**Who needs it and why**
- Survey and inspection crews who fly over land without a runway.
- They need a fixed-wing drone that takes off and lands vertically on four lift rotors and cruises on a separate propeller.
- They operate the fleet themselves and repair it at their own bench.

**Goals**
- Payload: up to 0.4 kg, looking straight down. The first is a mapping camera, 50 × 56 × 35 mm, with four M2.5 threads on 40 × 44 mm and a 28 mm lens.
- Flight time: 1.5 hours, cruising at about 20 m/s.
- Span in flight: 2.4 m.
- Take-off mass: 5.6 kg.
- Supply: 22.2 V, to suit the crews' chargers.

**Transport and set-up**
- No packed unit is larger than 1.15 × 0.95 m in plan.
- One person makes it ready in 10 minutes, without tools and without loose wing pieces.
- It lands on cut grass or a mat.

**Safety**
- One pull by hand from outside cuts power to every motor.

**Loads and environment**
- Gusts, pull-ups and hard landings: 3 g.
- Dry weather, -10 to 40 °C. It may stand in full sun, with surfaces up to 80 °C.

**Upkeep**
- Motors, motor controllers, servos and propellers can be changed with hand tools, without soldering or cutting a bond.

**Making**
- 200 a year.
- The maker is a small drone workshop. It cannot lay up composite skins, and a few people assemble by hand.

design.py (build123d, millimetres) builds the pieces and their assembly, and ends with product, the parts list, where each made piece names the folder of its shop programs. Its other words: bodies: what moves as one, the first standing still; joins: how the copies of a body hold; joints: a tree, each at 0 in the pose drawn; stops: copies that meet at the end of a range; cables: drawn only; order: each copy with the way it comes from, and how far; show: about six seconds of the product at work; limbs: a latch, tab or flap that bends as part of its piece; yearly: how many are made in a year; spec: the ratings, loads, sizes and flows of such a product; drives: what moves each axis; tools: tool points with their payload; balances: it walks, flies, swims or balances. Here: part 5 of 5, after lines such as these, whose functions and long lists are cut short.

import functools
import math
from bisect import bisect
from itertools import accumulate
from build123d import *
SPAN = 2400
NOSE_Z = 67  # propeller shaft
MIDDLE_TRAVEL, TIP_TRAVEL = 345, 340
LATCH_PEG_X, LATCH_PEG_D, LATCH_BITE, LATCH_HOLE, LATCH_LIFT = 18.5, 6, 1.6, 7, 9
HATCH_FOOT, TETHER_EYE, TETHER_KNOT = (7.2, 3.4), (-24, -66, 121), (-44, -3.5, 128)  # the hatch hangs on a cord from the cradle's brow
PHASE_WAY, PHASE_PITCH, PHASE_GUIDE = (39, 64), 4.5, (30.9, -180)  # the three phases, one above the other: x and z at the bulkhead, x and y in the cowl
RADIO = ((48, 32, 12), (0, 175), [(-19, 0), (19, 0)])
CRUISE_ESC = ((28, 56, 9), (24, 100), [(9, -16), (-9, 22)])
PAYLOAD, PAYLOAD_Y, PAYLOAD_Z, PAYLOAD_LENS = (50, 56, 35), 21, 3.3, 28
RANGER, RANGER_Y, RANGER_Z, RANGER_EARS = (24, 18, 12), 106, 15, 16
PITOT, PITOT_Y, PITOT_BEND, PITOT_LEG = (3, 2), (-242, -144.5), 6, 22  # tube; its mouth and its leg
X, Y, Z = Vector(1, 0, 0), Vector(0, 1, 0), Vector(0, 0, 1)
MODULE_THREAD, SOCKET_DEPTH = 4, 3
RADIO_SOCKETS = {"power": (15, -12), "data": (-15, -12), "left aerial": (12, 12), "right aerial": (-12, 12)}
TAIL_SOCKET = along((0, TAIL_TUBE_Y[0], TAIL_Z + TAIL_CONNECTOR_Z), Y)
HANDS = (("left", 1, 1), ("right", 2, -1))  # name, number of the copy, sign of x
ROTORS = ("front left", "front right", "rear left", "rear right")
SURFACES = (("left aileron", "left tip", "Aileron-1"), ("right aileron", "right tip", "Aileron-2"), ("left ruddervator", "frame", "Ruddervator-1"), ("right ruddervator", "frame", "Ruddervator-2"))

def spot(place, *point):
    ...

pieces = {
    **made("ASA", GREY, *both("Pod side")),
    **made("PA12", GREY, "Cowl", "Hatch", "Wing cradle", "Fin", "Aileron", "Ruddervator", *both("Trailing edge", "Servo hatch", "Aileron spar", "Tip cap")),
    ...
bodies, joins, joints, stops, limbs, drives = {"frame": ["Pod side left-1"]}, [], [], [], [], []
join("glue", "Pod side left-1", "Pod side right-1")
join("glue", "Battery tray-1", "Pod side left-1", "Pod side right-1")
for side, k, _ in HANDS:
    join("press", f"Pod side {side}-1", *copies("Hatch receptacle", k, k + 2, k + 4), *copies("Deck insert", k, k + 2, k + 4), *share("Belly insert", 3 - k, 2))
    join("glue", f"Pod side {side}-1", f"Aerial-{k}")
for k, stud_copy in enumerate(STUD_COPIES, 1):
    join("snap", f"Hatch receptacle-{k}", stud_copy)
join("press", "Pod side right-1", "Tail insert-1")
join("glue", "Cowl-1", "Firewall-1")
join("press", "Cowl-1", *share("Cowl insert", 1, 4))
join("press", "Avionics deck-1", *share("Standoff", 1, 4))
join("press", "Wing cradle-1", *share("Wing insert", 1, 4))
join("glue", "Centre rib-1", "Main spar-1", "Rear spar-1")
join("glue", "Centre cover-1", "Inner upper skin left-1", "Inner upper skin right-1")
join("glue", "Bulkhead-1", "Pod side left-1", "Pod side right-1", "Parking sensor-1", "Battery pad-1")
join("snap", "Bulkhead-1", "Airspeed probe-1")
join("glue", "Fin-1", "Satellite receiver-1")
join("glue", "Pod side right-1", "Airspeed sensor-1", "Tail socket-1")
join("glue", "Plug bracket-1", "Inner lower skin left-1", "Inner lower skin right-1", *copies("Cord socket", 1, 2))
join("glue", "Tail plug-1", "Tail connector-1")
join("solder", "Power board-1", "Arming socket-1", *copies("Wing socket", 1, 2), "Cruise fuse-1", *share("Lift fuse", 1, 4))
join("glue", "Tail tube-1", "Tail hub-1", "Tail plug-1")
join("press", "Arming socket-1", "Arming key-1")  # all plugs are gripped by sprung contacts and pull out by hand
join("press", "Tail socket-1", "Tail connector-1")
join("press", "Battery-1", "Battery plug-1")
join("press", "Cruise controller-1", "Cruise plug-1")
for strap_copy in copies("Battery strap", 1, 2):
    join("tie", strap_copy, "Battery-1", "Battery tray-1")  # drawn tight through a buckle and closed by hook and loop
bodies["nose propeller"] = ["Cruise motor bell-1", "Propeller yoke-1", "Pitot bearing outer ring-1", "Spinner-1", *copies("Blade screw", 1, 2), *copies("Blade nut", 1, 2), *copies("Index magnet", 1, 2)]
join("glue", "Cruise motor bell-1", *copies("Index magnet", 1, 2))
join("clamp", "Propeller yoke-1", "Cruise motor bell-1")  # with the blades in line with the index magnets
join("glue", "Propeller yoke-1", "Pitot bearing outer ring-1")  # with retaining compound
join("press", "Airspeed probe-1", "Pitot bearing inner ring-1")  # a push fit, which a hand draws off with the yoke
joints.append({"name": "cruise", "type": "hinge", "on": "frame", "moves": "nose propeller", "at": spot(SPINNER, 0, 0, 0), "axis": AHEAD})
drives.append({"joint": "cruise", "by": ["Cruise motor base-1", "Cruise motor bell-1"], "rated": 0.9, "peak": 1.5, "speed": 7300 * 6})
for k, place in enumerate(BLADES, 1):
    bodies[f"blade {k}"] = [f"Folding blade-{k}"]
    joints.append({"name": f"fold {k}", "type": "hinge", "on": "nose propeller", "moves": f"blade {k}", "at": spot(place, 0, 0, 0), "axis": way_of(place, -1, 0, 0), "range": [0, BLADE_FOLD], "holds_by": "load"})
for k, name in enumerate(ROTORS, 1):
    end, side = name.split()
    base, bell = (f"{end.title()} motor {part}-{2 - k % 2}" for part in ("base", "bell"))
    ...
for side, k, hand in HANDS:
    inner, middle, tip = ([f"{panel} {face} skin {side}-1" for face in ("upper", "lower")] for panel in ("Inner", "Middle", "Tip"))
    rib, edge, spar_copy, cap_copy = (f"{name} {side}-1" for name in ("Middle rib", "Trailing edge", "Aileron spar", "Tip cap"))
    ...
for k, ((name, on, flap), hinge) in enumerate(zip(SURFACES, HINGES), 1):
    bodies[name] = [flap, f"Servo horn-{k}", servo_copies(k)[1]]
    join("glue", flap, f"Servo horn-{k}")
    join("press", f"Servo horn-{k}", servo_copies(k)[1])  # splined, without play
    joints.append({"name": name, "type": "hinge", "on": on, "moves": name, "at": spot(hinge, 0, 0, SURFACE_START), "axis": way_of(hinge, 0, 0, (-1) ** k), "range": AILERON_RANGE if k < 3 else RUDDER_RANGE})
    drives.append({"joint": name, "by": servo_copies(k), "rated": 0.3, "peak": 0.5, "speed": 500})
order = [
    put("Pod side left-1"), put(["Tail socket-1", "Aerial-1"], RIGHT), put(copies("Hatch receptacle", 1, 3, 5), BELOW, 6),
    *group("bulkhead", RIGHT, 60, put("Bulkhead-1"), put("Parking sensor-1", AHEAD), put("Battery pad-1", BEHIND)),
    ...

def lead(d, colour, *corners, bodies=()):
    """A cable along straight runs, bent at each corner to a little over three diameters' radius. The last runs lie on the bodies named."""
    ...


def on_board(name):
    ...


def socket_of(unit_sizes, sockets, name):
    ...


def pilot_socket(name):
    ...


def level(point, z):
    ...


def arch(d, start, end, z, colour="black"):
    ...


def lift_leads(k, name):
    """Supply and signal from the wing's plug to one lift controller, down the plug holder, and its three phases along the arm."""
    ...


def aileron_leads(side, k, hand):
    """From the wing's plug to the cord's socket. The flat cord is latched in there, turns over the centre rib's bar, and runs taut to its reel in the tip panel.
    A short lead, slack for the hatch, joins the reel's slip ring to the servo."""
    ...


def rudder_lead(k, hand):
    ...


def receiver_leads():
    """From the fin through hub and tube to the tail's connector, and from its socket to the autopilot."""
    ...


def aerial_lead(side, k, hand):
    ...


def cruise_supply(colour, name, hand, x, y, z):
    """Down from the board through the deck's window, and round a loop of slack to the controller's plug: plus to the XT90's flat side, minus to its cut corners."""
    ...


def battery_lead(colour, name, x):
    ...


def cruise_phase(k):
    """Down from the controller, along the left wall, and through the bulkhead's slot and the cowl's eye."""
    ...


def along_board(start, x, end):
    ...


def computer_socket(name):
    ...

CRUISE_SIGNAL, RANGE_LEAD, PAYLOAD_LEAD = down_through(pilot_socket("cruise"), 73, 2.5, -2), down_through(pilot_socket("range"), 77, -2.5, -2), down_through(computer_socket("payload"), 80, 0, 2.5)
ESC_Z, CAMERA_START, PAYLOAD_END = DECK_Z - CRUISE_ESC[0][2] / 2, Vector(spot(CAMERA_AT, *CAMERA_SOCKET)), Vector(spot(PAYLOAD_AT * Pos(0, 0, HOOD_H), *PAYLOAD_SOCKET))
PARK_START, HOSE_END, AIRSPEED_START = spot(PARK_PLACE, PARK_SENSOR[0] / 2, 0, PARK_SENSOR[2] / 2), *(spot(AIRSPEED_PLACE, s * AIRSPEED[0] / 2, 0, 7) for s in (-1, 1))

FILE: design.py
# Supply rails, all
#   Battery, 22.2 V (25.2 V full), 17 Ah, 170 A, with a slow 125 A fuse in the pack: QS8 plug and two 8 AWG leads to the power board and its three 0.5 milliohm shunts.
#   Main bus, battery volts, 45 A in hover, 101 A in transition and 150 A peak, to which the autopilot limits it: from the shunts through the arming key on the board's edge.
#   The key is main switch and stop: pulled, it cuts all five motors and every rail below.
#   Computer rail, battery volts, 0.7 A, behind a 1.5 A fuse of its own.
#   5 V, 3 A, from the board's first converter and its 2 A fuse: autopilot (which feeds receiver, range sensor and airspeed sensor) and data radio.
#   6 V, 3 A, from its second converter and its 2 A fuse: four servos, 0.7 A each at stall.
# Drives and sensors
#   Four lift motors, 40 A peak in front and 35 A behind: each a 50 A fuse on the board and a 50 A controller in its saddle. Two 14 AWG leads and a signal lead run from the wing's plug through the covered bead to its XT60I, and three 14 AWG phases through the arm.
#   Cruise motor, 55 A peak: a 60 A fuse on the board and the 80 A controller under the deck, with two 12 AWG leads from the board to its XT90 plug, a signal lead, and three 12 AWG phases beside the battery.
#   The motors are sensorless and brake electrically; the cruise controller parks the blades level by the Hall sensor on the bulkhead.
#   Each servo has its own potentiometer. The autopilot's pulses reach it through the board, and the wing's plug and a cord reel or the tail's connector.
#   Pilot camera and payload: one lead each, plugged at both ends, for 5 V and video, to the mission computer. Radio and computer: a data lead each to the autopilot.
#   The satellite receiver and compass has four poles of the tail's connector; each of the radio's aerials has a coaxial lead.
# Each servo, signal and sensor lead is a sheath of two or more thin cores, supply and return among them, drawn as one cable without its small plugs
# Each tail servo's lead has such a plug, 8 x 4, in the tail hub, with slack to draw it out through the window under the fin
# The satellite receiver's lead plugs into it at the left fin's root, with slack to draw the fin off first
cables = [
    battery_lead("red", "battery plus", -6.5), battery_lead("black", "battery minus", 6.5),
    *(cable for k, name in enumerate(ROTORS) for cable in lift_leads(k, name)),
    cruise_supply("red", "cruise plus", 1, -7, 146, 30), cruise_supply("black", "cruise minus", -1, -17, 153, 35),
    *(cruise_phase(k) for k in range(3)),
    lead(1.6, "white", *CRUISE_SIGNAL, level(CRUISE_SIGNAL[-1], ESC_Z), (0, 80, ESC_Z), (CRUISE_ESC[1][0] - CRUISE_ESC[0][0] / 2, 80, ESC_Z)),
    lead(1.6, "black", PARK_START, (PHASE_WAY[0], PARK_START[1], 72.8), (PHASE_WAY[0], -115, 72), (PHASE_WAY[0], 40, 39), (33, 62, ESC_Z), (33, CRUISE_ESC[1][1] - CRUISE_ESC[0][1] / 2, ESC_Z)),
    *(cable for hand in HANDS for cable in aileron_leads(*hand)), *(rudder_lead(k, hand) for _, k, hand in HANDS),
    lead(3, "orange", on_board("tail"), level(on_board("tail"), 77), (22, 200, 77), spot(TAIL_SOCKET, 2, 0, -25), spot(TAIL_SOCKET, 2, 0, -12)),
    arch(2, on_board("autopilot"), pilot_socket("power"), 78), arch(2, on_board("signals"), pilot_socket("signals"), 82),
    lead(2, "black", on_board("radio"), level(on_board("radio"), 72), (29.5, 140, 72), (29.5, 156, 72), level(socket_of(RADIO, RADIO_SOCKETS, "power"), 72), socket_of(RADIO, RADIO_SOCKETS, "power")),
    arch(2, on_board("computer"), computer_socket("power"), 78), arch(2, pilot_socket("computer"), computer_socket("data"), 78),
    along_board(pilot_socket("radio"), -30, socket_of(RADIO, RADIO_SOCKETS, "data")), *receiver_leads(), *(aerial_lead(*hand) for hand in HANDS),
    lead(1.6, "black", *RANGE_LEAD, level(RANGE_LEAD[-1], 31), (-8, RANGER_Y, 28), (-8, RANGER_Y, RANGER_Z + RANGER[2] - 7)),
    lead(2, "black", *PAYLOAD_LEAD, level(PAYLOAD_LEAD[-1], 26), (-38, 80, 26), (-38, 100, 24), (-22, 100, 20), PAYLOAD_END + Y * 15, PAYLOAD_END - Y * SOCKET_DEPTH),
    lead(2, "black", CAMERA_START - Y * SOCKET_DEPTH, CAMERA_START + Y * 28, (30, -72, 118), (-22, -44, 122), (30, -20, 118), level(computer_socket("camera"), 92), computer_socket("camera")),  # slack for the hatch
    {**lead(1.2, "black", level(TETHER_KNOT, TETHER_KNOT[2] - 1), level(TETHER_KNOT, 119), (-31, -14, 118), (-32, *TETHER_EYE[1:]), TETHER_EYE), "finish": "black fabric"},  # the hatch's tether
    lead(4, "white", (-PITOT_LEG, PITOT_Y[1], NOSE_Z), (HOSE_END[0], PITOT_Y[1], NOSE_Z), HOSE_END),  # the pitot's hose
    lead(1.6, "black", AIRSPEED_START, (AIRSPEED_START[0], -25, NOSE_Z), (-38, -8, 76), level(pilot_socket("airspeed"), 76), pilot_socket("airspeed")),
]

SLIDES = [f"{side} {name} slide" for name in ("tip", "middle") for side, _, _ in HANDS]
CATCHES = [name.replace("slide", "latch") for name in SLIDES]
LIFTS = [f"{name} lift" for name in ROTORS]
FLAPS = [name for name, _, _ in SURFACES]

product = {
    "name": "Telescoping-wing VTOL quadplane drone",
    "yearly": 200,
    "pieces": pieces, "bodies": bodies, "joins": joins, "joints": joints, "stops": stops, "limbs": limbs, "drives": drives, "cables": cables, "order": order,
    "balances": True,  # it flies
    "tools": [{"on": "Payload plate-1", "at": [0, PAYLOAD_Y, PAYLOAD_Z], "payload_kg": 0.4}],  # the bay's whole rating; the camera that is drawn is part of it
    "show": [
        {"move": dict.fromkeys(CATCHES, LATCH_LIFT), "seconds": 0.3},
        {"move": dict(zip(SLIDES, (-TIP_TRAVEL, -TIP_TRAVEL, -MIDDLE_TRAVEL, -MIDDLE_TRAVEL))), "seconds": 1},
        {"move": dict.fromkeys(SLIDES, 0), "seconds": 1},
        {"move": dict.fromkeys(CATCHES, 0), "seconds": 0.3},
        {"move": dict.fromkeys(LIFTS, 1080), "seconds": 1.2, "steady": True},
        {"move": {**dict.fromkeys(LIFTS, 1800), "cruise": 720}, "seconds": 0.9, "steady": True},
        {"move": {"cruise": 1440, **dict(zip(FLAPS, (28, -22, -28, -28)))}, "seconds": 0.7, "steady": True},
        {"move": {"cruise": 2160, **dict(zip(FLAPS, (-22, 28, 20, 20)))}, "seconds": 0.7, "steady": True},
        {"move": {"cruise": 2520, **dict.fromkeys(FLAPS, 0)}, "seconds": 0.4, "steady": True},
    ],
    "spec": {"size": [SPAN, None, None], "grams": 5600, "volts": 22.2, "run_hours": 1.5},
}
